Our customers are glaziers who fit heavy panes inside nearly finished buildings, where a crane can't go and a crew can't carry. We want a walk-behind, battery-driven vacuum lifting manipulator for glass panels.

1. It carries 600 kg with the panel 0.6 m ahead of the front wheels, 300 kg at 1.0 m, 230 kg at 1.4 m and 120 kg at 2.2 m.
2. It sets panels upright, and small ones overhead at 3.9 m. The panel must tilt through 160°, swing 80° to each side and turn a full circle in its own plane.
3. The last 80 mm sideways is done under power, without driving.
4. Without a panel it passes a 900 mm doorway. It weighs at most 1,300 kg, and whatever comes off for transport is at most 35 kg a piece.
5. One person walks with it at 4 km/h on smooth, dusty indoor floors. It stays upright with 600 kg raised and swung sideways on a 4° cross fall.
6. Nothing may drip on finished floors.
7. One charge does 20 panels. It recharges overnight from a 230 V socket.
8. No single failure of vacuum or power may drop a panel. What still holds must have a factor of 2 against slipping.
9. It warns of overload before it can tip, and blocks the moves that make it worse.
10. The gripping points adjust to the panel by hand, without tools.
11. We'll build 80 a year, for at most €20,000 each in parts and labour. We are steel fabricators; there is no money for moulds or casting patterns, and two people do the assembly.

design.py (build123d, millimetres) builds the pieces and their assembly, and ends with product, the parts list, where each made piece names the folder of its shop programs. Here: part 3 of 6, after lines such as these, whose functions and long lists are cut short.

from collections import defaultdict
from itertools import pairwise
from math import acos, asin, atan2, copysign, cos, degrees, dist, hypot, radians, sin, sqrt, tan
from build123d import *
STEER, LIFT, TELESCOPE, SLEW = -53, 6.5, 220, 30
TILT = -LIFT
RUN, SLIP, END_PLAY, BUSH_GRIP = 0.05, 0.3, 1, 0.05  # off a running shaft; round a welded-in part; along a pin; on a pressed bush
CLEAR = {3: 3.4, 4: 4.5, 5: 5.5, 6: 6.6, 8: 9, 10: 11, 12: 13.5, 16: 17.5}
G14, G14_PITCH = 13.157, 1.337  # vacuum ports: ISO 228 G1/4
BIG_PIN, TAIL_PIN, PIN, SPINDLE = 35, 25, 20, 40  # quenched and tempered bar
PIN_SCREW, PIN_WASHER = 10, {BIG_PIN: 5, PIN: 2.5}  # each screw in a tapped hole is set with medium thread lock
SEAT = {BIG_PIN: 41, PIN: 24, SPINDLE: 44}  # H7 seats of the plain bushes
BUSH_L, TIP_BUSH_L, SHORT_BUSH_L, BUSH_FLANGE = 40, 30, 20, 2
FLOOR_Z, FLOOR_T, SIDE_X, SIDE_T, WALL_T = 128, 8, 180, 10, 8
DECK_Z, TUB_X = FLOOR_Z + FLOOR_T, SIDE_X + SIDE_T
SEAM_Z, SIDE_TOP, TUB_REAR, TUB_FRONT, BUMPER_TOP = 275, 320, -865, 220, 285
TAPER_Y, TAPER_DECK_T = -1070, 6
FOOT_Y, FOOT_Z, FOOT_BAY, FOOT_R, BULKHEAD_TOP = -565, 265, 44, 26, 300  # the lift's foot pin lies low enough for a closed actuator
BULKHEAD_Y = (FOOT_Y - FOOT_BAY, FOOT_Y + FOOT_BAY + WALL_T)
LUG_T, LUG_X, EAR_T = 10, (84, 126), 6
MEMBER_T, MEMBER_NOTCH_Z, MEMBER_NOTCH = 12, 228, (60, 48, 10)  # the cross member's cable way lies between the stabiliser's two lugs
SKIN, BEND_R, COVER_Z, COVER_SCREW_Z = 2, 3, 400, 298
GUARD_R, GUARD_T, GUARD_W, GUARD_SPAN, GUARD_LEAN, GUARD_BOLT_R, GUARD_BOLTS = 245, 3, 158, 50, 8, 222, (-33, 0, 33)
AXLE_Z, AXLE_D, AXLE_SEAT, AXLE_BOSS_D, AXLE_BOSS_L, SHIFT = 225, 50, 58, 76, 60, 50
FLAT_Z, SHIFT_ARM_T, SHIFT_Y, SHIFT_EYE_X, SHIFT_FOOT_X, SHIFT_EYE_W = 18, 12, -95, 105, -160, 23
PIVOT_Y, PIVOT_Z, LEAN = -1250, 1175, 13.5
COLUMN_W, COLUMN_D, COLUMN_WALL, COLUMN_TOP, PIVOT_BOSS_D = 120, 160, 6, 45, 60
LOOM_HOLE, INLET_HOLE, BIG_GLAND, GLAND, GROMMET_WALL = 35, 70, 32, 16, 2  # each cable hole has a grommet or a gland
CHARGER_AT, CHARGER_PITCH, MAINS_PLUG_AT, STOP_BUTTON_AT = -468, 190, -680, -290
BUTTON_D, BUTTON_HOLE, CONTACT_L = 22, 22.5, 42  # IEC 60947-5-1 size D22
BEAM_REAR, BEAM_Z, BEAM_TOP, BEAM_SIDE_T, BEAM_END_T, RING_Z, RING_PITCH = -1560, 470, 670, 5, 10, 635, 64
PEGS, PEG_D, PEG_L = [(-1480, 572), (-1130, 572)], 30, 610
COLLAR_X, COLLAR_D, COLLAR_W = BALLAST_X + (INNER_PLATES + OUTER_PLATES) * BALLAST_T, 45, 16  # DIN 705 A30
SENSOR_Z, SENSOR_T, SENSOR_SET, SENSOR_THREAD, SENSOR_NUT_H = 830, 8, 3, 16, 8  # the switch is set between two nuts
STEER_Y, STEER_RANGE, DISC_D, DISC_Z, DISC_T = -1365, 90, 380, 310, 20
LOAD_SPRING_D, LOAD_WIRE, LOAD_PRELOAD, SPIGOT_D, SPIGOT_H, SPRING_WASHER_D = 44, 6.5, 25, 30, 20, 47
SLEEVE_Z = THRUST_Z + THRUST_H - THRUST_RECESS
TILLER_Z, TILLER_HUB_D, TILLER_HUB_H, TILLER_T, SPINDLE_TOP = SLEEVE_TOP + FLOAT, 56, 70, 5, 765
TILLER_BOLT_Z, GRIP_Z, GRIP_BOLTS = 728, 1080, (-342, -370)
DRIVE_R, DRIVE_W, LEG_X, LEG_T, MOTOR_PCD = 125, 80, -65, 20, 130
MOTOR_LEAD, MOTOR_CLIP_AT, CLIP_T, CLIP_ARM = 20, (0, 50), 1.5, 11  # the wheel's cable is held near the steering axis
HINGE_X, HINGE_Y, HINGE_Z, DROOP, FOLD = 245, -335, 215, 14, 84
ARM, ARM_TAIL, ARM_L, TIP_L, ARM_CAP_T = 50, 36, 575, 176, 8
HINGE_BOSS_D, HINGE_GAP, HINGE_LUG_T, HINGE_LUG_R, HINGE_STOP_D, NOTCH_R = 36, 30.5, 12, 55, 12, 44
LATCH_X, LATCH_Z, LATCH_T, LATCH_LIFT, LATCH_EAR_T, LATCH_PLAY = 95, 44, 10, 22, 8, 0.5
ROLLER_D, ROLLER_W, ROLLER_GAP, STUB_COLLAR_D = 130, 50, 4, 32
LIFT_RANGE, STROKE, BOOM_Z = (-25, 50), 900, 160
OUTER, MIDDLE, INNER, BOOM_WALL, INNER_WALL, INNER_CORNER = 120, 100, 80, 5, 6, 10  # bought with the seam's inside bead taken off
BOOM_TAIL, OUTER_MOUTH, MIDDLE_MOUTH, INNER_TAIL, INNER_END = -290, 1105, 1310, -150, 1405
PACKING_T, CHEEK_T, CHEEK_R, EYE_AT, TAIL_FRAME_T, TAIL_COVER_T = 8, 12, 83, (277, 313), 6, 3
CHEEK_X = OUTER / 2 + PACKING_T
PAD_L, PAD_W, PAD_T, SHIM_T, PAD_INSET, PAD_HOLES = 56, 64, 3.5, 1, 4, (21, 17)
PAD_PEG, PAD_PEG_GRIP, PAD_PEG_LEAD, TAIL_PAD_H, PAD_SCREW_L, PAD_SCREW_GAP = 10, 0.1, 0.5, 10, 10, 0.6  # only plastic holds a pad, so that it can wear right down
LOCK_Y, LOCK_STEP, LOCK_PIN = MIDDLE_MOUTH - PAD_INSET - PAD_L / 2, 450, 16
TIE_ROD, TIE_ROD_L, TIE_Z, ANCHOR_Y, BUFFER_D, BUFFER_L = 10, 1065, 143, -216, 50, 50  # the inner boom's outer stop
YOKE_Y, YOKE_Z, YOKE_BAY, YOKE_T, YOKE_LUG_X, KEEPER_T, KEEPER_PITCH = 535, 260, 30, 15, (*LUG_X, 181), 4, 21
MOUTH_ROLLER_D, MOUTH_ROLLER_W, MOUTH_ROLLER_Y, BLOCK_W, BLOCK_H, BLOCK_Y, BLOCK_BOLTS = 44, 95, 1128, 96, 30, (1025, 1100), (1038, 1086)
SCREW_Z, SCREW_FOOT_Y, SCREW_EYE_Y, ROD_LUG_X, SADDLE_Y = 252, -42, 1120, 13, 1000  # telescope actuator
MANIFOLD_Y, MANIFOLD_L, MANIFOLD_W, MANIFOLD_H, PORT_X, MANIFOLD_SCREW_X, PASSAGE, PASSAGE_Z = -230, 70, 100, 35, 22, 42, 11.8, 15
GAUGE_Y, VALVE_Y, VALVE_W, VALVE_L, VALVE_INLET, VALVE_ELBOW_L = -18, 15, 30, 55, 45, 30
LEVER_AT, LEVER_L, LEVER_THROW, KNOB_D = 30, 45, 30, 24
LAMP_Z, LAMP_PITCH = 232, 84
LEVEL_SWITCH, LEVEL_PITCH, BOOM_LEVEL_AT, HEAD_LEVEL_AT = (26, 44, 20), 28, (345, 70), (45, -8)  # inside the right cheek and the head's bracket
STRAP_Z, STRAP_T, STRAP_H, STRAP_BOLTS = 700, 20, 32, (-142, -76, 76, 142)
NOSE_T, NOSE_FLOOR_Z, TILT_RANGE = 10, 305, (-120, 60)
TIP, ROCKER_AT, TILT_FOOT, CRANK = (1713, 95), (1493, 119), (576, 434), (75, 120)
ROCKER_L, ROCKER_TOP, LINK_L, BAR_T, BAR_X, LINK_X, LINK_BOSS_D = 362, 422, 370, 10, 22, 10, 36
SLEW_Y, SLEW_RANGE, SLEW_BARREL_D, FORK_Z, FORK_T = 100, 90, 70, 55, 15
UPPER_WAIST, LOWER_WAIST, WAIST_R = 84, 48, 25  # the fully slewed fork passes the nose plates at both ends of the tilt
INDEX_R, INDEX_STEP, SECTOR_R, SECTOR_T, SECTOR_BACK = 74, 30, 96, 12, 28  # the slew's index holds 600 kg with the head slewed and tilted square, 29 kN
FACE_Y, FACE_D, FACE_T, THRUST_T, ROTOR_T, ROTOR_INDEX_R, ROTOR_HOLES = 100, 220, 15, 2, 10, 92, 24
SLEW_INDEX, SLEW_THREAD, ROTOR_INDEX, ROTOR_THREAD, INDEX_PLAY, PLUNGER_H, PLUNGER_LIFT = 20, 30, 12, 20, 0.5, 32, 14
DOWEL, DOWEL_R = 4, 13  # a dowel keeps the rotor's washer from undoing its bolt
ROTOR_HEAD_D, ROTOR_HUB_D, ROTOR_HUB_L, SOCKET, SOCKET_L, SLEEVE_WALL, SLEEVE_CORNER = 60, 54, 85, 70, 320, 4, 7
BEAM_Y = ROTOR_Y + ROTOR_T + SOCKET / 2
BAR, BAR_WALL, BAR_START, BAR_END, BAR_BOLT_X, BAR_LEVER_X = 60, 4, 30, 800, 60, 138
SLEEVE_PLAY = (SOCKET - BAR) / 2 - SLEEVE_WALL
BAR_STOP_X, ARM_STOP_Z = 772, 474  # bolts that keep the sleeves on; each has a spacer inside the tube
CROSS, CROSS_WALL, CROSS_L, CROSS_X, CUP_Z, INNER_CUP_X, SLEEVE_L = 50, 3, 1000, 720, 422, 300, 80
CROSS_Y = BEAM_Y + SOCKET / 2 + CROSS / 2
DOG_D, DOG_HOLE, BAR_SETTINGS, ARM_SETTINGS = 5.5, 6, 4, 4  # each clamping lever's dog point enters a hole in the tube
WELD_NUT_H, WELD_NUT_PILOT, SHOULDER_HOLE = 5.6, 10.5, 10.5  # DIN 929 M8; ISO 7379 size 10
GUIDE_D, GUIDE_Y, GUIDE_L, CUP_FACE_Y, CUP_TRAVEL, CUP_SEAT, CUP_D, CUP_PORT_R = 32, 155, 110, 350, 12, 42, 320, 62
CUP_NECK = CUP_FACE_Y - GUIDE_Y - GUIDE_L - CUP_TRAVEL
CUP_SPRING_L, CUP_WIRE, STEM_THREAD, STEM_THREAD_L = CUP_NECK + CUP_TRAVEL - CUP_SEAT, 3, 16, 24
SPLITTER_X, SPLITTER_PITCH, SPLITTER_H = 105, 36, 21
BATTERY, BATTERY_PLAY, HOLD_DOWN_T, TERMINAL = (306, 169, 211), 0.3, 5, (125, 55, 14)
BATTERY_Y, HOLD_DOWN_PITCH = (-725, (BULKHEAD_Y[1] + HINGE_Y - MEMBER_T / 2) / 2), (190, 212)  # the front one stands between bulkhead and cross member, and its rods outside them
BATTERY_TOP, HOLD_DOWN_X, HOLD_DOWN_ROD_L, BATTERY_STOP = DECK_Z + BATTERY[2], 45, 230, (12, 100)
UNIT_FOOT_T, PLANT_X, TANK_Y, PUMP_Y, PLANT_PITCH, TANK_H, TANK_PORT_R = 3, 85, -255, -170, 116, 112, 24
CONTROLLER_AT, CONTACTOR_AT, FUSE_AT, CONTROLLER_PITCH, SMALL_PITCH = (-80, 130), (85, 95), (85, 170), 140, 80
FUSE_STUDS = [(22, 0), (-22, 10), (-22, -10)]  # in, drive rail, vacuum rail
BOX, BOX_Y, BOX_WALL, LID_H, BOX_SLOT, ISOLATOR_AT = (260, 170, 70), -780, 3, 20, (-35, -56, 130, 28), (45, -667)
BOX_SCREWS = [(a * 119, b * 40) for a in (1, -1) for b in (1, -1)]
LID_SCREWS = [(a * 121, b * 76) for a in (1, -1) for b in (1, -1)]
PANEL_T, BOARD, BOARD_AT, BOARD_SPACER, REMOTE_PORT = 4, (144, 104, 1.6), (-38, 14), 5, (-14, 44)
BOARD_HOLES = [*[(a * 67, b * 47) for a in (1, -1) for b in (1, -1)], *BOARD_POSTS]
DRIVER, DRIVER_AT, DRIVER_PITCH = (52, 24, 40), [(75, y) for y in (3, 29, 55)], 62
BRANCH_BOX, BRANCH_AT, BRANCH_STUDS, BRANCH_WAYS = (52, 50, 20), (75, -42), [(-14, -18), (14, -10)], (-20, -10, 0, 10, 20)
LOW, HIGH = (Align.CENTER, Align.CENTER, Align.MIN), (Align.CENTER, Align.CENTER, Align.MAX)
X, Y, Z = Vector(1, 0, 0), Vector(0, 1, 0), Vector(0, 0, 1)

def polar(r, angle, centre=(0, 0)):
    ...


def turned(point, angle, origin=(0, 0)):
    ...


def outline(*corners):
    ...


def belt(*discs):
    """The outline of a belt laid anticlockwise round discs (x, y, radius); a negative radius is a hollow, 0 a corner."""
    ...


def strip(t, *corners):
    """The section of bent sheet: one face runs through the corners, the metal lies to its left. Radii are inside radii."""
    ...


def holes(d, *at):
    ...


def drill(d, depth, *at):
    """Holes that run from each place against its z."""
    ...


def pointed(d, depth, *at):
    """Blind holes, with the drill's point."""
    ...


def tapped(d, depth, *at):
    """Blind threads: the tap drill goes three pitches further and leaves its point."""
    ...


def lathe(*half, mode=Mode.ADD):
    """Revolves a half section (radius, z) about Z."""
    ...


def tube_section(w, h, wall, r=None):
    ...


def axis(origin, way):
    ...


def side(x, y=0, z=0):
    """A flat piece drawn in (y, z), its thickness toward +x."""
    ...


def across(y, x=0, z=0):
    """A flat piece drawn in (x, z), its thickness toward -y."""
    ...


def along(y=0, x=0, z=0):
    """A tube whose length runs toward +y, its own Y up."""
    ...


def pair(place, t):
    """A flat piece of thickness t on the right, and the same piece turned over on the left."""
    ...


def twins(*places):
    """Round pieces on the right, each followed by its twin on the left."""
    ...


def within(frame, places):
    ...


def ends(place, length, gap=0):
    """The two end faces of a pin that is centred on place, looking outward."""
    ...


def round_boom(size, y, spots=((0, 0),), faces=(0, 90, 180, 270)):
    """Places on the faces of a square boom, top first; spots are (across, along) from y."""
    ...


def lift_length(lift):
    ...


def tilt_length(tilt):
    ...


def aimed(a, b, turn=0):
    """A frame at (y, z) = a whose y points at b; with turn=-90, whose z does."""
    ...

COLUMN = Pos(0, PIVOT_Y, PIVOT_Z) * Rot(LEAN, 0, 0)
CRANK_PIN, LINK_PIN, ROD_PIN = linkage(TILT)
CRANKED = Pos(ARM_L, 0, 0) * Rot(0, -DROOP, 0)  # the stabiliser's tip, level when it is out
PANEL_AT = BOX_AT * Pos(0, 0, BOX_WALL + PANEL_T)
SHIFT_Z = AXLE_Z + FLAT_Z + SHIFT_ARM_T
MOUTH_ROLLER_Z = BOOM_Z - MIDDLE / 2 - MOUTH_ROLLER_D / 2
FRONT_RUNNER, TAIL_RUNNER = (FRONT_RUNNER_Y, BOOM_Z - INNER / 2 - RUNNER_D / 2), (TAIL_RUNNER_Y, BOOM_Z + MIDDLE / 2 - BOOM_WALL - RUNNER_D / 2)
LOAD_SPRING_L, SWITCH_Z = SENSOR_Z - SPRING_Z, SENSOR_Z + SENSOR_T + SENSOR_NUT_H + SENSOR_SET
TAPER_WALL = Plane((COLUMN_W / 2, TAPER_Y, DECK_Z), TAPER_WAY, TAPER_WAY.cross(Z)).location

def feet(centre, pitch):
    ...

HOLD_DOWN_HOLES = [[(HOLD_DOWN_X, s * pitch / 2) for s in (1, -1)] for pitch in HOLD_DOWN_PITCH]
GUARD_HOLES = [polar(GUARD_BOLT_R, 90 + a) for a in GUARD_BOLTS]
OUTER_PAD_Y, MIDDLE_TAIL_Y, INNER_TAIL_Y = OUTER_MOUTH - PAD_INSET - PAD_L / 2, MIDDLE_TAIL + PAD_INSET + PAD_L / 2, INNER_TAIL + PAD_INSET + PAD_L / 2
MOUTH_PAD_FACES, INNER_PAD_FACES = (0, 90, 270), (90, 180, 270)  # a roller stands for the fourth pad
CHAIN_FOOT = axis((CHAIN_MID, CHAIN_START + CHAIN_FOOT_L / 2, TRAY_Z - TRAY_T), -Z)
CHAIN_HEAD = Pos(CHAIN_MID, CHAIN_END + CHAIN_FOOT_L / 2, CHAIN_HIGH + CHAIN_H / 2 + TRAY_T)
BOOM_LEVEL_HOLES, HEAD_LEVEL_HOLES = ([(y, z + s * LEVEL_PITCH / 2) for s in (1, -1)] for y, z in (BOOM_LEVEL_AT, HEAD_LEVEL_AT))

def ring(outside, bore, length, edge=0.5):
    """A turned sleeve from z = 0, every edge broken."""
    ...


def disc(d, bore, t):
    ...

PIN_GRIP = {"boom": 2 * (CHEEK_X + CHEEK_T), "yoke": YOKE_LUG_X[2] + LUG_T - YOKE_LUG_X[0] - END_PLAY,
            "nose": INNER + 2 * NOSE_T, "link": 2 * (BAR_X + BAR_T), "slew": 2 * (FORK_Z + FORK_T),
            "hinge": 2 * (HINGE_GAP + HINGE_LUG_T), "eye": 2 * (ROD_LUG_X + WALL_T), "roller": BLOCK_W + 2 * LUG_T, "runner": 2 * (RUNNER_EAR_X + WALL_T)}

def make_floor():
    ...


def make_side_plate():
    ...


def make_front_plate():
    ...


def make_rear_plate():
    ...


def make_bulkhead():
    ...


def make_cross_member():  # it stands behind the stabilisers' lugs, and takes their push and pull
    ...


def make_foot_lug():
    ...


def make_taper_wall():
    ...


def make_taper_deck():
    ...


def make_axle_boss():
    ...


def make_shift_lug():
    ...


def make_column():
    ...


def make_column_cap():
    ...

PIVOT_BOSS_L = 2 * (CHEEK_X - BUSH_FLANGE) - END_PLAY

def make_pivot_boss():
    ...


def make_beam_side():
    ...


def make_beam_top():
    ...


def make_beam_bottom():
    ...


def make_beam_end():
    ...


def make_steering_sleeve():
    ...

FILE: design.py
def fork_plate(waist, plunger):
    x, y = waist / 2 + WAIST_R, (INNER + NOSE_T) / 2
    with BuildPart() as part:
        with BuildSketch():
            add(belt((0, 0, 36), (x, y, -WAIST_R), (60, FACE_Y, 0), (-60, FACE_Y, 0), (-x, y, -WAIST_R)))
            holes(BIG_PIN, (0, 0))
            if plunger:
                holes(SLEW_THREAD, (0, INDEX_R))  # M30 x 2
        extrude(amount=FORK_T)
    return part.part


def make_upper_fork():
    return fork_plate(UPPER_WAIST, True)


def make_lower_fork():
    return fork_plate(LOWER_WAIST, False)


def make_face_disc():
    with BuildPart() as part:
        with BuildSketch():
            Circle(FACE_D / 2)
            holes(16, *[polar(FACE_D / 2 - 2, 11.25 + 22.5 * k) for k in range(16)])  # notches round the rim
            holes(SPINDLE + SLIP, (0, 0))
            holes(ROTOR_THREAD, (0, -ROTOR_INDEX_R))  # M20 x 1.5
        extrude(amount=FACE_T)
    return part.part


ROTOR_SPINDLE_L = FACE_T + 2 * THRUST_T + ROTOR_HUB_L + END_PLAY / 2


def make_rotor_spindle():
    r = (SPINDLE - RUN) / 2
    with BuildPart() as part:
        lathe((0, -15), (ROTOR_HEAD_D / 2 - 3, -15), (ROTOR_HEAD_D / 2, -12), (ROTOR_HEAD_D / 2, 0), (r, 0), (r, ROTOR_SPINDLE_L - 1), (r - 1, ROTOR_SPINDLE_L), (0, ROTOR_SPINDLE_L))
        tapped(16, 32, Pos(0, 0, ROTOR_SPINDLE_L))
        pointed(DOWEL + 0.1, EAR_T + 0.2, Pos(DOWEL_R, 0, ROTOR_SPINDLE_L))
    return part.part


def make_rotor_washer():
    with BuildPart() as part:
        add(disc(62, CLEAR[16], EAR_T))
        drill(DOWEL + 0.2, EAR_T, Pos(DOWEL_R, 0, EAR_T))
    return part.part


def make_rotor_disc():
    with BuildPart() as part:
        with BuildSketch():
            Circle(FACE_D / 2)
            holes(ROTOR_HUB_D + SLIP, (0, 0))
            with PolarLocations(ROTOR_INDEX_R, ROTOR_HOLES):
                Circle((ROTOR_INDEX + INDEX_PLAY) / 2, mode=Mode.SUBTRACT)
        extrude(amount=ROTOR_T)
    return part.part


def make_rotor_hub():
    return ring(ROTOR_HUB_D, SEAT[SPINDLE], ROTOR_HUB_L)


def make_rotor_rib():
    with BuildPart() as part:
        extrude(outline((0, 0), (60, 0), (60, 6), (8, 70), (0, 70)), amount=WALL_T)
    return part.part


def plunger_body(d, thread):
    with BuildPart() as part:
        lathe((0, -FORK_T), (thread / 2, -FORK_T), (thread / 2, PLUNGER_H), (0, PLUNGER_H))
        with BuildSketch():
            RegularPolygon(0.6 * thread, 6, major_radius=False)
        extrude(amount=8)
        drill(d + RUN, FORK_T + PLUNGER_H, Pos(0, 0, PLUNGER_H))
    return part.part


def plunger_pin(d, reach):
    """Its tip stands so far out of the body."""
    r, tip = d / 2, -FORK_T - reach
    with BuildPart() as part:
        lathe((0, tip), (r - 1, tip), (r, tip + 1), (r, PLUNGER_H), (r + 4, PLUNGER_H), (r + 4, PLUNGER_H + 14, 2), (0, PLUNGER_H + 14))
        with Locations((22, 0, PLUNGER_H + 8)):
            Box(40, 6, 10)
    return part.part


# ================================================================ Cup frame
SPLITTER_SCREWS = [Rot(0, turn, 0) * Pos(x, BEAM_Y, SOCKET / 2 + SPLITTER_H) for turn in (0, 180) for x, _ in feet((SPLITTER_X, 0), SPLITTER_PITCH)]
BAR_BOLTS = [Pos(s * BAR_BOLT_X, BEAM_Y + SLEEVE_PLAY, SOCKET / 2) for s in (1, -1)]
SOCKET_LEVERS = [across(BEAM_Y - BAR / 2 + SLEEVE_PLAY, s * BAR_LEVER_X) for s in (1, -1)]
SOCKET_AT, LEVER_REACH, SHOULDER_L = side(0, BEAM_Y), SLEEVE_WALL + 2 * SLEEVE_PLAY, SOCKET + 0.2


def settings(first, last, count):
    return [first + k * (last - first) / (count - 1) for k in range(count)]


def make_socket():
    with BuildPart() as part:
        extrude(tube_section(SOCKET, SOCKET, SLEEVE_WALL, SLEEVE_CORNER), amount=SOCKET_L / 2, both=True)
        drill(ROTOR_HUB_D + SLIP, SOCKET, side(SOCKET / 2))
        drill(SHOULDER_HOLE, SOCKET, *within(SOCKET_AT, BAR_BOLTS))
        drill(WELD_NUT_PILOT, 10, *within(SOCKET_AT, [p * Pos(0, 0, LEVER_REACH) for p in SOCKET_LEVERS]))
        drill(4, 30, *within(SOCKET_AT, SPLITTER_SCREWS))
    return part.part


def make_main_bar():
    with BuildPart() as part:
        extrude(Pos(0, 0, BAR_START) * tube_section(BAR, BAR, BAR_WALL), amount=BAR_END - BAR_START)
        drill(SHOULDER_HOLE, BAR, along(BAR / 2, z=BAR_BOLT_X))
        drill(CLEAR[6], BAR, along(BAR / 2, z=BAR_STOP_X))
        drill(DOG_HOLE, 10, *[axis((-BAR / 2, 0, x), -X) for x in (BAR_LEVER_X, *settings(INNER_CUP_X, CROSS_X, BAR_SETTINGS))])
    return part.part

def make_cross_arm():
    with BuildPart() as part:
        extrude(tube_section(CROSS, CROSS, CROSS_WALL), amount=CROSS_L / 2, both=True)
        drill(CLEAR[6], CROSS, *[side(CROSS / 2, 0, s * ARM_STOP_Z) for s in (1, -1)])
        drill(10, CROSS, *[along(CROSS / 2, z=s * z) for s in (1, -1) for z in settings(110, 310, 3)])
        drill(DOG_HOLE, 10, *[axis((-CROSS / 2, 0, s * z), -X) for s in (1, -1) for z in settings(182, CUP_Z, ARM_SETTINGS)])
    return part.part


def sleeve(size):
    with BuildPart() as part:
        extrude(tube_section(size, size, SLEEVE_WALL, SLEEVE_CORNER), amount=SLEEVE_L / 2, both=True)
        drill(WELD_NUT_PILOT, 10, axis((-size / 2, 0, 0), -X))
    return part.part


def make_bar_sleeve():
    return sleeve(SOCKET)


def make_cup_sleeve():
    return sleeve(BAR)


def make_stem_guide():
    return ring(GUIDE_D, PIN, GUIDE_L)


def make_stem():
    r, length, major = (PIN - RUN) / 2, GUIDE_L + CUP_TRAVEL, STEM_THREAD / 2
    with BuildPart() as part:
        lathe((0, -STEM_THREAD_L), (major - 1.5, -STEM_THREAD_L), (major, 1.5 - STEM_THREAD_L), (major, -5.5), (major - 1.5, -4), (major - 1.5, 0),
              (r - 0.5, 0), (r, 0.5), (r, length - 1), (r - 1, length), (0, length))
        tapped(10, 20, Pos(0, 0, length))
        drill(6, PIN, side(PIN / 2, 0, length - 40))  # for a tommy bar
    return part.part


def make_cup_spring():
    return ring(GUIDE_D, GUIDE_D - 2 * CUP_WIRE, CUP_SPRING_L, 0)


CUP_PORT_Z = 30


def make_cup_plate():
    with BuildPart() as part:
        lathe((0, 14), (125, 14), (125, 19, 3), (92, 24), (88, 27), (26, 27, 4), (22, CUP_SEAT), (12.5, CUP_SEAT), (12.5, CUP_NECK), (0, CUP_NECK))
        with Locations((CUP_PORT_R, 0, 20)):
            Cylinder(13, CUP_PORT_Z - 20, align=LOW)
        drill(STEM_THREAD, STEM_THREAD_L + 4, Pos(0, 0, CUP_NECK))
        drill(G14, 11, Pos(CUP_PORT_R, 0, CUP_PORT_Z))
        drill(9, CUP_PORT_Z, Pos(CUP_PORT_R, 0, CUP_PORT_Z))
    return part.part


def make_cup_seal():
    r = CUP_D / 2
    with BuildPart() as part:
        lathe((0, 6), (r - 22, 6), (r - 3, 0), (r, 0), (r, 3), (130, 17), (125, 17), (125, 14), (0, 14))
        for groove in (30, 55, 80, 105, 125):
            lathe((groove - 1, 5), (groove + 1, 5), (groove + 1, 7), (groove - 1, 7), mode=Mode.SUBTRACT)
        drill(9, 20, Pos(CUP_PORT_R, 0, 20))
        drill(14, 6, axis((0, 0, 4), -Z))
    return part.part


def make_clamp_lever():
    """The shoulder behind its dog point bears at the origin."""
    with BuildPart() as part:
        lathe((0, -4), (DOG_D / 2, -4), (DOG_D / 2, 0), (4, 0), (4, 16), (7, 16), (8, 34, 3), (0, 34))
        extrude(Plane.XZ * belt((0, 28, 5), (58, 36, 4)), amount=4.5, both=True)
    return part.part


def plug(size, wall):  # its gripping ribs are drawn flat
    with BuildPart() as part:
        with BuildSketch():
            RectangleRounded(size, size, 2 * wall)
        extrude(amount=4)
        with BuildSketch():
            RectangleRounded(size - 2 * wall, size - 2 * wall, wall)
            Rectangle(size - 2 * wall - 5, size - 2 * wall - 5, mode=Mode.SUBTRACT)
        extrude(amount=-14)
    return part.part


def make_bar_plug():
    return plug(BAR, BAR_WALL)


def make_arm_plug():
    return plug(CROSS, CROSS_WALL)


def port_stub():
    """A G1/4 spigot and its hexagon."""
    with BuildPart() as part:
        Cylinder(G14 / 2, 9, align=HIGH)
        with BuildSketch():
            RegularPolygon(8.5, 6, major_radius=False)
        extrude(amount=7)
    return part.part


COUPLING_Z, COUPLING_L, FITTING_L = 18, 58, 22


def make_cup_coupling():
    with BuildPart() as part:
        add(port_stub())
        Cylinder(8, COUPLING_Z + 9, align=LOW)
        with Locations(along(0, 0, COUPLING_Z)):
            Cylinder(7.5, COUPLING_L, align=LOW)
        with Locations(along(20, 0, COUPLING_Z)):
            Cylinder(10, 24, align=LOW)
        drill(8, COUPLING_Z + 9, Pos(0, 0, COUPLING_Z))
        drill(8, COUPLING_L, along(COUPLING_L, 0, COUPLING_Z))
    return part.part


def make_hose_fitting():
    with BuildPart() as part:
        add(port_stub())
        Cylinder(7.5, FITTING_L, align=LOW)
        drill(8, 40, Pos(0, 0, FITTING_L))
    return part.part


def make_splitter():
    with BuildPart() as part:
        Box(50, 44, SPLITTER_H, align=LOW)
        with Locations(*[(0, y, SPLITTER_H) for y in (-14, 0, 14)]):
            Cylinder(6.5, 10, align=LOW)
        with Locations(side(25, 14, 10)):
            Cylinder(7, 10, align=LOW)
        drill(CLEAR[4], SPLITTER_H, *[Pos(*p, SPLITTER_H) for p in feet((0, 0), SPLITTER_PITCH)])
    return part.part


def make_hose_clip():
    with BuildPart() as part:
        extrude(Plane.YZ * strip(1.5, (-30, 0), (-13, 0, 1), (-13, 12, 3), (13, 12, 3), (13, 0)), amount=10, both=True)
        drill(CLEAR[5], 5, Pos(0, -22, 3))
    return part.part


# ================================================================ Electrics and vacuum plant
POSTS, SENSOR_THREAD_L = feet((0, TERMINAL[1]), 2 * TERMINAL[0]), 32


def make_battery():
    with BuildPart() as part:
        Box(*BATTERY, align=LOW)
        fillet(part.edges().filter_by(Axis.Z), 8)
        with Locations(*[(*p, BATTERY[2]) for p in POSTS]):
            Cylinder(9, TERMINAL[2], align=LOW)
        drill(8, 12, *[Pos(*p, BATTERY[2] + TERMINAL[2]) for p in POSTS])
    return part.part


def make_terminal_fuse():
    with BuildPart() as part:
        with Locations((0, -3, 0)):
            Box(20, 26, UNIT_FOOT_T, align=LOW)
        with Locations((0, -30, 0)):
            Box(50, 30, 24, align=LOW)
        drill(8.4, UNIT_FOOT_T, Pos(0, 0, UNIT_FOOT_T))
    return part.part


def make_battery_frame():
    with BuildPart() as part:
        with BuildSketch():
            RectangleRounded(BATTERY[0] + 24, HOLD_DOWN_PITCH[0] + 16, 15)
            RectangleRounded(BATTERY[0] + 2 * BATTERY_PLAY, BATTERY[1] + 2 * BATTERY_PLAY, 8, mode=Mode.SUBTRACT)
            holes(6, *HOLD_DOWN_HOLES[0])
        extrude(amount=WALL_T)
    return part.part


def make_battery_stop():
    with BuildPart() as part:
        with BuildSketch():
            RectangleRounded(*BATTERY_STOP, 2)
        extrude(amount=WALL_T)
    return part.part


def make_hold_down():  # it has holes for the rods of either battery
    with BuildPart() as part:
        with BuildSketch():
            with Locations((HOLD_DOWN_X, 0)):
                RectangleRounded(30, HOLD_DOWN_PITCH[1] + 18, 5)
            holes(CLEAR[6], *HOLD_DOWN_HOLES[0], *HOLD_DOWN_HOLES[1])
        extrude(amount=HOLD_DOWN_T)
    return part.part


def unit_foot(pitch, width, screw=6):
    with BuildPart() as part:
        with BuildSketch():
            RectangleRounded(pitch + 16, width, 4)
            holes(CLEAR[screw], *feet((0, 0), pitch))
        extrude(amount=UNIT_FOOT_T)
    return part.part


def make_pump():
    with BuildPart() as part:
        add(unit_foot(PLANT_PITCH, 60))
        with Locations(side(-48, 0, 30)):
            Cylinder(28, 60, align=LOW)
        with Locations((30, 0, 0)):
            Box(38, 58, 92, align=LOW)
    return part.part


def make_tank():
    with BuildPart() as part:
        add(unit_foot(PLANT_PITCH, 60))
        lathe((0, 1), (42, 1), (42, TANK_H, 5), (0, TANK_H))
        lathe((0, 4), (39, 4), (39, TANK_H - 10), (0, TANK_H - 10), mode=Mode.SUBTRACT)
        drill(G14, 12, *[Pos(*polar(TANK_PORT_R, a), TANK_H) for a in (90, 210, 330)])
    return part.part


def port_unit(d, height):
    with BuildPart() as part:
        add(port_stub())
        lathe((0, 7), (d / 2, 7), (d / 2, height, 3), (0, height))
    return part.part


FILTER_H, SWITCH_H, ALARM_H = 60, 50, 36


def make_filter():
    return port_unit(28, FILTER_H)


def make_valve():
    """A hand valve with its spigot toward -Z and its inlet toward -Y. It is drawn open, without its spool."""
    inlet = across(-VALVE_ELBOW_L, z=VALVE_INLET)
    with BuildPart() as part:
        add(port_stub())
        with BuildSketch(Plane.XY.offset(7)):
            RectangleRounded(VALVE_W, VALVE_W, 3)
        extrude(amount=VALVE_L - 7)
        with Locations(inlet):
            Cylinder(7.5, VALVE_ELBOW_L, align=HIGH)
        with Locations((0, VALVE_W / 2, LEVER_AT)):
            Cylinder(7.05, 10.1, mode=Mode.SUBTRACT)
        drill(8.5, VALVE_INLET + 15, Pos(0, 0, VALVE_INLET + 6))
        drill(8, VALVE_ELBOW_L, inlet)
    return part.part


def make_valve_lever():
    with BuildPart() as part:
        lathe((0, 0), (3, 0), (3, LEVER_L), (0, LEVER_L))
        with Locations(side(0)):
            Cylinder(7, 10)
        with Locations((0, 0, LEVER_L)):
            Sphere(KNOB_D / 2)
    return part.part


def make_alarm_switch():
    return port_unit(26, ALARM_H)


def make_vacuum_switch():
    return port_unit(26, SWITCH_H)


def make_gauge():
    with BuildPart() as part:
        add(port_stub())
        Cylinder(5, 14, align=LOW)
        with Locations(across(0, z=30)):
            Cylinder(20, 24)
        drill(36, 1.5, across(-12, z=30))
    return part.part


def make_controller():
    with BuildPart() as part:
        add(unit_foot(CONTROLLER_PITCH, 110))
        Box(122, 106, 42, align=LOW)
        with Locations(*[(x, -35, 42) for x in (-42, -14, 14, 42)]):
            Cylinder(7, 10, align=LOW)
    return part.part


def make_contactor():
    with BuildPart() as part:
        add(unit_foot(SMALL_PITCH, 44))
        Box(58, 44, 70, align=LOW)
        with Locations(*[(x, 0, 70) for x in (-16, 16)]):
            Cylinder(5, 14, align=LOW)
    return part.part


def make_fuse():
    with BuildPart() as part:
        add(unit_foot(SMALL_PITCH, 44))
        Box(62, 40, 26, align=LOW)
        with Locations(*[(*p, 26) for p in FUSE_STUDS]):
            Cylinder(5, 12, align=LOW)
    return part.part


def make_box():  # the shop cuts the holes in its floor; the slot opens into the tub
    with BuildPart() as part:
        with BuildSketch():
            RectangleRounded(*BOX[:2], 8)
        extrude(amount=BOX[2])
        with BuildSketch(Plane.XY.offset(BOX_WALL)):
            RectangleRounded(BOX[0] - 2 * BOX_WALL, BOX[1] - 2 * BOX_WALL, 5)
            holes(14, *LID_SCREWS)
        extrude(amount=BOX[2], mode=Mode.SUBTRACT)
        with BuildSketch(), Locations(BOX_SLOT[:2]):
            SlotOverall(*BOX_SLOT[2:])
        extrude(amount=BOX_WALL, mode=Mode.SUBTRACT)
        drill(CLEAR[5], BOX_WALL, *[Pos(*p, BOX_WALL) for p in BOX_SCREWS])
        drill(4, 14, *[Pos(*p, BOX[2]) for p in LID_SCREWS])
        drill(GLAND, 6, side(BOX[0] / 2, *REMOTE_PORT))
    return part.part


REMOTE_SOCKET_H, REMOTE_OUTLET = 40, (42, 24)


def make_remote_plug():  # its socket and its angled hood are drawn as one
    with BuildPart() as part:
        Cylinder(GLAND / 2, BOX_WALL + 2, align=HIGH)
        Box(40, 46, 10, align=LOW)
        Box(34, 40, REMOTE_SOCKET_H, align=LOW)
        fillet(part.edges().group_by(Axis.Z)[-1], 5)
        with Locations(side(0, 0, REMOTE_OUTLET[1])):
            Cylinder(10, REMOTE_OUTLET[0], align=LOW)
    return part.part


def make_box_lid():
    with BuildPart() as part:
        with BuildSketch():
            RectangleRounded(*BOX[:2], 8)
        extrude(amount=LID_H)
        fillet(part.edges().group_by(Axis.Z)[-1], 3)
        with BuildSketch():
            RectangleRounded(BOX[0] - 2 * BOX_WALL, BOX[1] - 2 * BOX_WALL, 5)
            holes(14, *LID_SCREWS)
        extrude(amount=LID_H - BOX_WALL, mode=Mode.SUBTRACT)
        drill(CLEAR[4], LID_H, *[Pos(*p, LID_H) for p in LID_SCREWS])
    return part.part


BOARD_SCREWS = [(BOARD_AT[0] + x, BOARD_AT[1] + y) for x, y in BOARD_HOLES]
DRIVER_SCREWS = [p for at in (*DRIVER_AT, BRANCH_AT) for p in feet(at, DRIVER_PITCH)]


def make_panel():
    with BuildPart() as part:
        with BuildSketch():
            RectangleRounded(BOX[0] - 8, BOX[1] - 34, 3)
            with Locations(BOX_SLOT[:2]):
                RectangleRounded(BOX_SLOT[2] + 8, BOX_SLOT[3] + 6, 4, mode=Mode.SUBTRACT)
            holes(CLEAR[5], *BOX_SCREWS)
            holes(3, *BOARD_SCREWS, *DRIVER_SCREWS)
        extrude(amount=PANEL_T)
    return part.part


def make_control_board():
    with BuildPart() as part:
        with BuildSketch():
            Rectangle(*BOARD[:2])
            holes(3.2, *BOARD_HOLES)
        extrude(amount=BOARD[2])
    return part.part


def panel_unit(size):
    with BuildPart() as part:
        with BuildSketch():
            RectangleRounded(DRIVER_PITCH + 10, size[1], 2)
            holes(CLEAR[3], *feet((0, 0), DRIVER_PITCH))
        extrude(amount=UNIT_FOOT_T)
        Box(*size, align=LOW)
    return part.part


def make_driver():
    return panel_unit(DRIVER)


def make_branch_fuses():  # a stud for plus and one for minus, and a fuse for each of the five ways
    with BuildPart() as part:
        add(panel_unit(BRANCH_BOX))
        with Locations(*[(*p, BRANCH_BOX[2]) for p in BRANCH_STUDS]):
            Cylinder(5, 8, align=LOW)
        with Locations(*[(x, 17, BRANCH_BOX[2]) for x in BRANCH_WAYS]):
            Box(4, 11, 9, align=LOW)
    return part.part


def make_level_switch():  # its back lies on z = 0, and its cable leaves downward, along Y
    with BuildPart() as part:
        Box(*LEVEL_SWITCH, align=LOW)
        fillet(part.edges().filter_by(Axis.Z), 3)
        with Locations(along(LEVEL_SWITCH[1] / 2, z=LEVEL_SWITCH[2] / 2)):
            Cylinder(5, 8, align=LOW)
        drill(5, 13, *[axis((0, s * LEVEL_PITCH / 2, 0), -Z) for s in (1, -1)])
    return part.part


def make_isolator():
    with BuildPart() as part:
        lathe((0, -26), (22, -26), (22, -SKIN), (10, -SKIN), (10, 22), (0, 22))
        with Locations(*[(x, 0, -26) for x in (-12, 12)]):
            Cylinder(4, 8, align=HIGH)
        drill(6, 10, Pos(0, 0, 22))
    return part.part


def make_isolator_key():
    with BuildPart() as part:
        lathe((0, -8), (3, -8), (3, 0), (6, 0), (6, 30), (0, 30))
        with Locations((0, 8, 36)):
            Box(8, 48, 16)
    return part.part


def make_stop_button():
    r = BUTTON_D / 2
    with BuildPart() as part:
        lathe((0, -COLUMN_WALL - 8), (r, -COLUMN_WALL - 8), (r, 0), (15, 0), (15, 8), (9, 8), (9, 16), (20, 16), (20, 28, 8), (0, 28))
    return part.part


def make_stop_contacts():  # its ring nut bears on the wall at z = 0
    with BuildPart() as part:
        Cylinder(14.5, 10, align=LOW)
        with Locations((0, 0, 10)):
            Box(30, 36, CONTACT_L - 10, align=LOW)
        drill(BUTTON_D, 10, axis((0, 0, 0), -Z))
    return part.part


def make_charger():
    with BuildPart() as part:
        add(unit_foot(CHARGER_PITCH, 60, 5))
        with BuildSketch():
            RectangleRounded(172, 104, 14)
        extrude(amount=55)
        fillet(part.edges().group_by(Axis.Z)[-1], 10)
        with Locations((0, 0, 55)), GridLocations(10, 0, 13, 1):
            Box(3, 120, 5, mode=Mode.SUBTRACT)
    return part.part


MAINS_PLUG_D, MAINS_PLUG_Z, MAINS_OUTLET, PLUG_GRIP = 37, 10, (42, 40), 1  # CEE 7/17, without its pins


def make_plug_holder():
    r = (MAINS_PLUG_D - PLUG_GRIP) / 2
    with BuildPart() as part:
        lathe((CLEAR[5] / 2, 0), (r + 4, 0), (r + 4, 27, 2), (r, 27), (r, MAINS_PLUG_Z), (r - 3, MAINS_PLUG_Z), (r - 3, UNIT_FOOT_T), (CLEAR[5] / 2, UNIT_FOOT_T))
    return part.part


def make_mains_plug():
    r = MAINS_PLUG_D / 2
    with BuildPart() as part:
        lathe((0, MAINS_PLUG_Z), (r, MAINS_PLUG_Z), (r, 50, 6), (0, 50))
        with Locations(side(0, 0, MAINS_OUTLET[1])):
            Cone(9, 5, MAINS_OUTLET[0], align=LOW)
    return part.part


def make_overload_switch():  # in one piece, with its plunger pressed in by 2 of its 4 mm
    with BuildPart() as part:
        tip, r = SPINDLE_TOP + SPIGOT_H - SWITCH_Z, SENSOR_THREAD / 2
        lathe((0, tip), (6, tip), (6, -SENSOR_THREAD_L), (r, -SENSOR_THREAD_L), (r, 0), (0, 0))
        for z in range(tip + 6, -SENSOR_THREAD_L - 2, 7):
            with Locations((0, 0, z)):
                Cylinder(7, 3)
        Box(50, 32, 72, align=LOW)
    return part.part


def make_lamp():
    with BuildPart() as part:
        add(unit_foot(LAMP_PITCH, 30, 5))
        with BuildSketch(Plane.XY.offset(1)):
            RectangleRounded(66, 96, 16)
        extrude(amount=36)
        fillet(part.edges().group_by(Axis.Z)[-1], 12)
    return part.part


def make_lashing_ring():
    with BuildPart() as part:
        add(unit_foot(RING_PITCH, 26, 8))
        with Locations(side(0, 0, 9)):
            Cylinder(9, 36)
        with Locations((0, -30, 9)):
            Torus(30, 5)
    return part.part


# ================================================================ Standard parts
def socket_screw(d, length):  # ISO 4762
    head = {3: 5.5, 4: 7, 5: 8.5, 6: 10, 8: 13, 10: 16, 12: 18}[d] / 2
    with BuildPart() as part:
        lathe((0, -length), (d / 2, -length), (d / 2, 0), (head, 0), (head, 0.9 * d), (head - 0.1 * d, d), (0, d))
        with BuildSketch(Plane.XY.offset(d)):
            RegularPolygon(0.41 * d, 6, major_radius=False)
        extrude(amount=-0.55 * d, mode=Mode.SUBTRACT)
    return part.part


def button_screw(d, length):  # ISO 7380
    head, high = {4: 7.6, 5: 9.5, 6: 10.5, 8: 14, 10: 17.5}[d] / 2, 0.55 * d
    with BuildPart() as part:
        lathe((0, -length), (d / 2, -length), (d / 2, 0), (head, 0), (head, 0.15 * high), (0.9 * head, 0.4 * high), (0.42 * head, high), (0, high))
        with BuildSketch(Plane.XY.offset(high)):
            RegularPolygon(0.3 * d, 6, major_radius=False)
        extrude(amount=-0.6 * high, mode=Mode.SUBTRACT)
    return part.part


def set_screw(d, length):  # ISO 4026, threaded rod, and ISO 2338
    with BuildPart() as part:
        Cylinder(d / 2, length, align=HIGH)
    return part.part


def make_pad_screw():  # DIN 551
    with BuildPart() as part:
        Cylinder(PAD_PEG / 2, PAD_SCREW_L, align=HIGH)
        Box(PAD_PEG, 1.6, 2.5, align=HIGH, mode=Mode.SUBTRACT)
    return part.part


FLATS = {5: 8, 6: 10, 8: 13, 10: 16, 12: 18, 16: 24, 20: 30}


def hex_bolt(d, length):  # ISO 4017
    with BuildPart() as part:
        Cylinder(d / 2, length, align=HIGH)
        with BuildSketch():
            RegularPolygon(FLATS[d] / 2, 6, major_radius=False)
        extrude(amount=0.625 * d)
    return part.part


def nut(d):  # ISO 7040; M10 is ISO 7040, and M16 and M20 are ISO 4035
    high, collar = {5: (4.7, 6.2), 6: (5.2, 7), 8: (6.8, 9.2), 10: (8.4, 11.4), 16: (8, 8), 20: (10, 10)}[d]
    with BuildPart() as part:
        with BuildSketch():
            RegularPolygon(FLATS[d] / 2, 6, major_radius=False)
        extrude(amount=high)
        Cylinder(0.44 * FLATS[d], collar, align=LOW)
        Hole(d / 2)
    return part.part


def make_flanged_bush():
    r = (SEAT[BIG_PIN] + BUSH_GRIP) / 2
    with BuildPart() as part:
        lathe((BIG_PIN / 2, 0), (25, 0), (25, -BUSH_FLANGE), (r, -BUSH_FLANGE), (r, -BUSH_L), (BIG_PIN / 2, -BUSH_L))
    return part.part


def bush(bore, seat, length):
    """Its outer face is at the origin."""
    r = (seat + BUSH_GRIP) / 2
    with BuildPart() as part:
        lathe((bore / 2, 0), (r, 0), (r, -length), (bore / 2, -length))
    return part.part


def make_buffer():
    return ring(BUFFER_D, CLEAR[TIE_ROD], BUFFER_L, 2)


def make_collar():
    with BuildPart() as part:
        add(ring(COLLAR_D, PEG_D + 0.05, COLLAR_W))
        drill(8, 10, along(COLLAR_D / 2, z=COLLAR_W / 2))
    return part.part


def grommet(d, sleeve=3):
    """For a hole of that diameter in the column's wall; its flange lies on z = 0, and a long sleeve grips the cables."""
    r, bore = d / 2, d / 2 - GROMMET_WALL
    with BuildPart() as part:
        lathe((bore, 3), (bore, -COLUMN_WALL - 2.5), (r - 0.5, -COLUMN_WALL - 2.5), (r + 0.8, -COLUMN_WALL), (r, -COLUMN_WALL), (r, 0), (r + 4, 0), (r + 4, 3, 2))
        add(ring(d, 2 * bore, sleeve, 0))
    return part.part


def make_slot_grommet():
    """It lines the slot in the box's floor and the cover."""
    length, width = BOX_SLOT[2:]
    with BuildPart() as part:
        for z, high, more in ((BOX_WALL, 2, 4), (-SKIN, SKIN + BOX_WALL, 0), (-SKIN - 1.5, 1.5, 1.6)):
            with BuildSketch(Plane.XY.offset(z)):
                SlotOverall(length + more, width + more)
                SlotOverall(length - 2 * GROMMET_WALL, width - 2 * GROMMET_WALL, mode=Mode.SUBTRACT)
            extrude(amount=high)
    return part.part


def edge_grommet(length, width, r, t=WALL_T):
    """It lines a window in a wall of the tub, which lies on z = 0."""
    with BuildPart() as part:
        for z, high, more in ((t, 2, 4), (0, t, 0), (-1.5, 1.5, 0.8)):
            with BuildSketch(Plane.XY.offset(z)):
                RectangleRounded(length + 2 * more, width + 2 * more, r + more)
                RectangleRounded(length - 2 * GROMMET_WALL, width - 2 * GROMMET_WALL, r - GROMMET_WALL, mode=Mode.SUBTRACT)
            extrude(amount=high)
    return part.part


def notch_grommet(notch, t):
    with BuildPart() as part:
        add(edge_grommet(*notch, t))
        split(bisect_by=Plane.YZ, keep=Keep.BOTTOM)
    return part.part


def cable_clip(d):
    """It hangs under z = 0, round a cable that runs along Y."""
    r, arm = d / 2 + CLIP_T, d / 2 + CLIP_ARM
    with BuildPart() as part:
        with BuildSketch(Plane.XZ):
            with Locations((0, -r)):
                Circle(r)
            Rectangle(arm + 7, 2 * CLIP_T, align=(Align.MIN, Align.MAX))
            holes(d, (0, -r))
        extrude(amount=7.5, both=True)
        drill(CLEAR[6], 5, Pos(arm, 0))
    return part.part


def make_weld_nut():  # DIN 929
    with BuildPart() as part:
        with BuildSketch():
            RegularPolygon(7, 6, major_radius=False)
        extrude(amount=WELD_NUT_H)
        Cylinder(WELD_NUT_PILOT / 2 - 0.05, 0.9, align=HIGH)
        Hole(4)
    return part.part


def make_shoulder_screw():  # ISO 7379
    with BuildPart() as part:
        lathe((0, -SHOULDER_L - 13), (4, -SHOULDER_L - 13), (4, -SHOULDER_L), (4.98, -SHOULDER_L), (4.98, 0), (8, 0), (8, 7, 1), (0, 7))
        with BuildSketch(Plane.XY.offset(7)):
            RegularPolygon(2.5, 6, major_radius=False)
        extrude(amount=-4.2, mode=Mode.SUBTRACT)
    return part.part


def make_big_gland():
    with BuildPart() as part:
        r = MOTOR_LEAD / 2
        lathe((r, -8), (BIG_GLAND / 2, -8), (BIG_GLAND / 2, 0), (21, 0), (21, 26), (16, 35), (r, 35))
    return part.part


def make_gland():
    with BuildPart() as part:
        lathe((4, -8), (8, -8), (8, 0), (10.6, 0), (10.6, 19), (7.6, 25), (4, 25))
    return part.part


SIDES = ("right", "left")
WHEELS, STABILISERS, LATCHES, ROLLERS = ([f"{s} {what}" for s in SIDES] for what in ("wheel", "stabiliser", "latch", "roller"))
OUTER_CUP_X = CROSS_X - SLEEVE_PLAY + BAR / 2 + GUIDE_D / 2
CUP_AT = [*[(a * OUTER_CUP_X, b * CUP_Z) for a in (1, -1) for b in (1, -1)], *[(s * INNER_CUP_X, s * (SOCKET + GUIDE_D) / 2) for s in (1, -1)]]
CUP_PLACES = [Plane((x, CUP_FACE_Y, z), Z * copysign(1, -z if abs(x) > CROSS_X else z), -Y).location for x, z in CUP_AT]
CUPS = [f"cup {k + 1}" for k in range(len(CUP_AT))]
TOP_PIN = turned((YOKE_Y, YOKE_Z), LIFT, (PIVOT_Y, PIVOT_Z))
SCREW_AT = along(SCREW_FOOT_Y, z=SCREW_Z)
SHIFT_AT = Plane((SHIFT_FOOT_X, SHIFT_Y, SHIFT_Z + SHIFT_EYE_W / 2), Z, X).location
SLEW_PLUNGER = Pos(0, INDEX_R, FORK_Z + FORK_T)
ROTOR_PLUNGER = Plane((0, FACE_Y, -ROTOR_INDEX_R), -Z, -Y).location
TANK_PORTS = [[Pos(*polar(TANK_PORT_R, a, (s * PLANT_X, TANK_Y)), DECK_Z + TANK_H) for s in (1, -1)] for a in (90, 210, 330)]
MANIFOLD_AT = Pos(0, MANIFOLD_Y, BOOM_Z + OUTER / 2)
MANIFOLD_PORTS = twins(MANIFOLD_AT * along(MANIFOLD_L / 2, PORT_X, PASSAGE_Z))
VALVES = [f"{s} valve" for s in SIDES]
VALVE_PORTS = [MANIFOLD_AT * Plane((s * MANIFOLD_W / 2, VALVE_Y, PASSAGE_Z), Y * s, X * s).location for s in (1, -1)]
SPLITTERS = [Rot(0, turn, 0) * Pos(SPLITTER_X, BEAM_Y, SOCKET / 2) for turn in (0, 180)]
COUPLING = Pos(CUP_PORT_R, 0, CUP_PORT_Z) * Rot(0, 0, -90)

FRAME = {"chassis": Pos(), "axle": Pos(), "steering": Pos(0, STEER_Y, 0) * Rot(0, 0, STEER), "boom": Pos(0, PIVOT_Y, PIVOT_Z) * Rot(LIFT, 0, 0)}
for name, way, turn in zip(SIDES, (1, -1), (0, 180)):
    FRAME[f"{name} wheel"] = axis((0, 0, AXLE_Z), X * way)
    FRAME[f"{name} stabiliser"] = Pos(way * HINGE_X, HINGE_Y, HINGE_Z) * Rot(0, 0, turn) * Rot(0, DROOP, 0)
    FRAME[f"{name} latch"] = FRAME[f"{name} stabiliser"] * Pos(LATCH_X, 0, LATCH_Z)
    FRAME[f"{name} roller"] = FRAME[f"{name} stabiliser"] * CRANKED * side(TIP_L + ARM_CAP_T + ROLLER_GAP + END_PLAY / 2)
FRAME["drive wheel"] = FRAME["steering"] * side(0, 0, DRIVE_R)
FRAME["lift barrels"] = aimed((FOOT_Y, FOOT_Z), TOP_PIN, -90)
FRAME["lift rods"] = FRAME["lift barrels"] * Pos(0, 0, lift_length(LIFT))
FRAME["mouth roller"] = FRAME["boom"] * side(0, MOUTH_ROLLER_Y, MOUTH_ROLLER_Z)
FRAME["middle boom"] = FRAME["nose"] = FRAME["boom"] * Pos(0, TELESCOPE, 0)
FRAME["lock pin"] = FRAME["middle boom"] * side(MIDDLE / 2, LOCK_Y, BOOM_Z)
FRAME["front roller"], FRAME["tail roller"] = FRAME["middle boom"] * side(0, *FRONT_RUNNER), FRAME["nose"] * side(0, *TAIL_RUNNER)
FRAME.update({valve: FRAME["boom"] * Pos((port * Pos(0, VALVE_W / 2, LEVER_AT)).position) for valve, port in zip(VALVES, VALVE_PORTS)})
FRAME["rocker"] = FRAME["nose"] * aimed(ROCKER_AT, ROD_PIN)
FRAME["link"] = FRAME["nose"] * aimed(CRANK_PIN, LINK_PIN)
FRAME["tilt barrel"] = FRAME["nose"] * aimed(TILT_FOOT, ROD_PIN, -90)
FRAME["tilt rod"] = FRAME["tilt barrel"] * Pos(0, 0, tilt_length(TILT))
FRAME["bracket"] = FRAME["nose"] * Pos(0, *TIP) * Rot(TILT, 0, 0)
FRAME["fork"] = FRAME["cup frame"] = FRAME["bracket"] * Pos(0, SLEW_Y, 0) * Rot(0, 0, SLEW)
FRAME["slew lock"], FRAME["rotation lock"] = FRAME["fork"] * SLEW_PLUNGER, FRAME["fork"] * ROTOR_PLUNGER
FRAME.update({cup: FRAME["cup frame"] * place for cup, place in zip(CUPS, CUP_PLACES)})

COPIES = defaultdict(list)  # piece: (copy, body, place, tag) for each of its copies


def on(bodies, *places, tag=None):
    """These places on one body, or on each of several. The tag tells copies of one piece apart."""
    return [(body, FRAME[body] * place, tag or body) for body in ([bodies] if isinstance(bodies, str) else bodies) for place in places or [Pos()]]


def fit(name, part, *spots):
    for body, place, tag in sum(spots, []):
        COPIES[name].append((f"{name}-{len(COPIES[name]) + 1}", body, place, tag))
        yield place * part


def c(name, tag=None):
    """The names of a piece's copies, or of those with one tag."""
    return [copy for copy, body, _, own in COPIES[name] if tag in (None, own, body)]


def pin_ends(washer, *pins):
    """Places for the washers (washer = 0) or their screws at both ends of pins: (tag, body, middle, grip)."""
    return [spot for tag, body, middle, grip in pins for spot in on(body, *ends(middle, PIN_GRIP[grip] + END_PLAY, washer), tag=tag)]

PINS = [*[(s, "chassis", FRAME[s], "hinge") for s in STABILISERS], ("front roller", "middle boom", side(0, *FRONT_RUNNER), "runner"),
        ("roller", "boom", side(0, MOUTH_ROLLER_Y, MOUTH_ROLLER_Z), "roller"), ("rocker foot", "nose", side(0, *ROCKER_AT), "nose"),
        ("crank", "bracket", side(0, *CRANK), "link"), ("link top", "rocker", side(0, ROCKER_L), "link"),
        ("cheek", "boom", side(0, SCREW_FOOT_Y, SCREW_Z), "boom"), ("eye", "middle boom", side(0, SCREW_EYE_Y, SCREW_Z), "eye"),
        ("tail", "nose", side(0, *TILT_FOOT), "nose"), ("rocker top", "rocker", side(0, ROCKER_TOP), "link")]
BIG_PINS = [("slew", "fork", Pos(), "slew"), ("tip", "nose", side(0, *TIP), "nose")]
RUNNERS = ("front roller", "tail roller")

if __name__ == "__main__":
    arm_r = FRAME["right stabiliser"]
    stub = CRANKED * side(TIP_L + ARM_CAP_T)
    guard = side(TUB_X + SKIN, 0, AXLE_Z) * Rot(0, 0, GUARD_LEAN)
    guards = [guard, side(-TUB_X - SKIN, 0, AXLE_Z) * Rot(0, 0, GUARD_LEAN) * Rot(0, 180, 0)]
    guard_screws = [g * Pos(*p, GUARD_T) for g in guards for p in GUARD_HOLES]
    box_screws = [PANEL_AT * Pos(*p) for p in BOX_SCREWS]
    collars = twins(*[side(COLLAR_X, *p) for p in PEGS])
    tiller_face = TILLER_HUB_D / 2 + TILLER_T
    tiller_bolt, grip_bolts = [side(tiller_face, 0, TILLER_BOLT_Z)], [side(tiller_face, y, GRIP_Z) for y in GRIP_BOLTS]
    latch_bolt = [along(LATCH_T / 2 + LATCH_PLAY + LATCH_EAR_T, LATCH_X, LATCH_Z)]
    strap_bolts = [along(STRAP_H, x, STRAP_Z + STRAP_T / 2) for x in STRAP_BOLTS]
    yoke_face, cheek_face = YOKE_LUG_X[2] + LUG_T, CHEEK_X + CHEEK_T
    bar_end_bolts = [Pos(s * BAR_STOP_X, BEAM_Y + SLEEVE_PLAY, BAR / 2) for s in (1, -1)]
    arm_end_bolts = [axis((a * (CROSS_X + CROSS / 2), CROSS_Y, b * ARM_STOP_Z), X * a) for a in (1, -1) for b in (1, -1)]
    stem_end, rotor_end = Pos(0, 0, CUP_NECK + GUIDE_L + CUP_TRAVEL), along(FACE_Y + ROTOR_SPINDLE_L)
    lamps = twins(side(cheek_face, EYE_AT[0], LAMP_Z))
    ring_at = across(BEAM_REAR - BEAM_END_T, z=RING_Z)
    levers = [*[p * Rot(0, 0, -90) for p in SOCKET_LEVERS],
              *[across(BEAM_Y - BAR / 2 + SLEEVE_PLAY, s * x) * Rot(0, 0, -50) for x in (INNER_CUP_X, CROSS_X) for s in (1, -1)],
              *[Plane((copysign(CROSS_X - CROSS / 2, x), CROSS_Y, z), -Z, X * copysign(1, -x)).location for x, z in CUP_AT[:4]]]
    mouths = [(body, round_boom(size - 2 * (BOOM_WALL + SHIM_T), y, faces=MOUTH_PAD_FACES)) for body, size, y in (("boom", OUTER, OUTER_PAD_Y), ("middle boom", MIDDLE, LOCK_Y))]
    tails = [("middle boom", round_boom(MIDDLE, MIDDLE_TAIL_Y)), ("nose", round_boom(INNER, INNER_TAIL_Y, faces=INNER_PAD_FACES))]
    chain_ends = [("boom", CHAIN_FOOT), ("nose", CHAIN_HEAD)]
    posts = [Pos(x, y + off, BATTERY_TOP + TERMINAL[2]) for y in BATTERY_Y for x, off in POSTS]
    motor_clip = Pos(*MOTOR_CLIP_AT, DISC_Z)
    levels = [("boom", CHEEK_X, CHEEK_T, BOOM_LEVEL_AT, BOOM_LEVEL_HOLES), ("bracket", BAR_X, BAR_T, HEAD_LEVEL_AT, HEAD_LEVEL_HOLES)]
    yoke_rear, member_rear = YOKE_Y - YOKE_BAY - YOKE_T, HINGE_Y - MEMBER_T / 2
    hinge_bushes = ends(Pos(), 2 * HINGE_GAP - END_PLAY)
    feet_face, pivot_face = twins(side(TUB_X, FOOT_Y, FOOT_Z) * Rot(0, 0, -90)), twins(side(cheek_face) * Rot(0, 0, 90))[1]
    buffer_end, tie_washer = ANCHOR_Y - BUFFER_L - PIN_WASHER[BIG_PIN], INNER_TAIL + WALL_T + STROKE
    tie_nuts = [along(tie_washer + PIN_WASHER[PIN], z=TIE_Z), along(ANCHOR_Y + WALL_T, z=TIE_Z), across(buffer_end, z=TIE_Z)]

    assembly = Compound(children=[
        *fit("Floor", make_floor(), on("chassis", Pos(0, 0, FLOOR_Z))),  # Floor
        *fit("Side plate", make_side_plate(), on("chassis", *pair(side(SIDE_X), SIDE_T))),  # Side plate
        *fit("Front plate", make_front_plate(), on("chassis", across(TUB_FRONT + SIDE_T))),  # Front plate
        *fit("Rear plate", make_rear_plate(), on("chassis", across(TUB_REAR + WALL_T))),  # Rear plate
        *fit("Bulkhead", make_bulkhead(), on("chassis", *map(across, BULKHEAD_Y))),  # Bulkhead
        *fit("Cross member", make_cross_member(), on("chassis", across(member_rear + MEMBER_T))),  # Cross member
        *fit("Foot lug", make_foot_lug(), *[on("chassis", *pair(side(x, FOOT_Y, FOOT_Z), LUG_T)) for x in LUG_X]),  # Foot lug
        *fit("Taper wall", make_taper_wall(), on("chassis", *pair(TAPER_WALL, WALL_T))),  # Taper wall
        *fit("Taper deck", make_taper_deck(), on("chassis", Pos(0, 0, SEAM_Z - TAPER_DECK_T))),  # Taper deck
        *fit("Axle boss", make_axle_boss(), on("chassis", *twins(side(TUB_X - AXLE_BOSS_L, 0, AXLE_Z)))),  # Axle boss
        *fit("Shift lug", make_shift_lug(), on("chassis", Pos(SHIFT_FOOT_X, SHIFT_Y, SHIFT_Z - SHIFT_ARM_T))),  # Shift lug
        *fit("Column", make_column(), on("chassis", COLUMN)),  # Column
        *fit("Column cap", make_column_cap(), on("chassis", COLUMN * Pos(0, 0, COLUMN_TOP))),  # Column cap
        *fit("Pivot boss", make_pivot_boss(), on("chassis", side(-PIVOT_BOSS_L / 2, PIVOT_Y, PIVOT_Z))),  # Pivot boss
        *fit("Beam side", make_beam_side(), on("chassis", *pair(side(COLUMN_W / 2), BEAM_SIDE_T))),  # Beam side
        *fit("Beam top", make_beam_top(), on("chassis", Pos(0, 0, BEAM_TOP - WALL_T))),  # Beam top
        *fit("Beam bottom", make_beam_bottom(), on("chassis", Pos(0, 0, BEAM_Z))),  # Beam bottom
        *fit("Beam end", make_beam_end(), on("chassis", across(BEAM_REAR))),  # Beam end
        *fit("Steering sleeve", make_steering_sleeve(), on("chassis", Pos(0, STEER_Y, SLEEVE_Z))),  # Steering sleeve
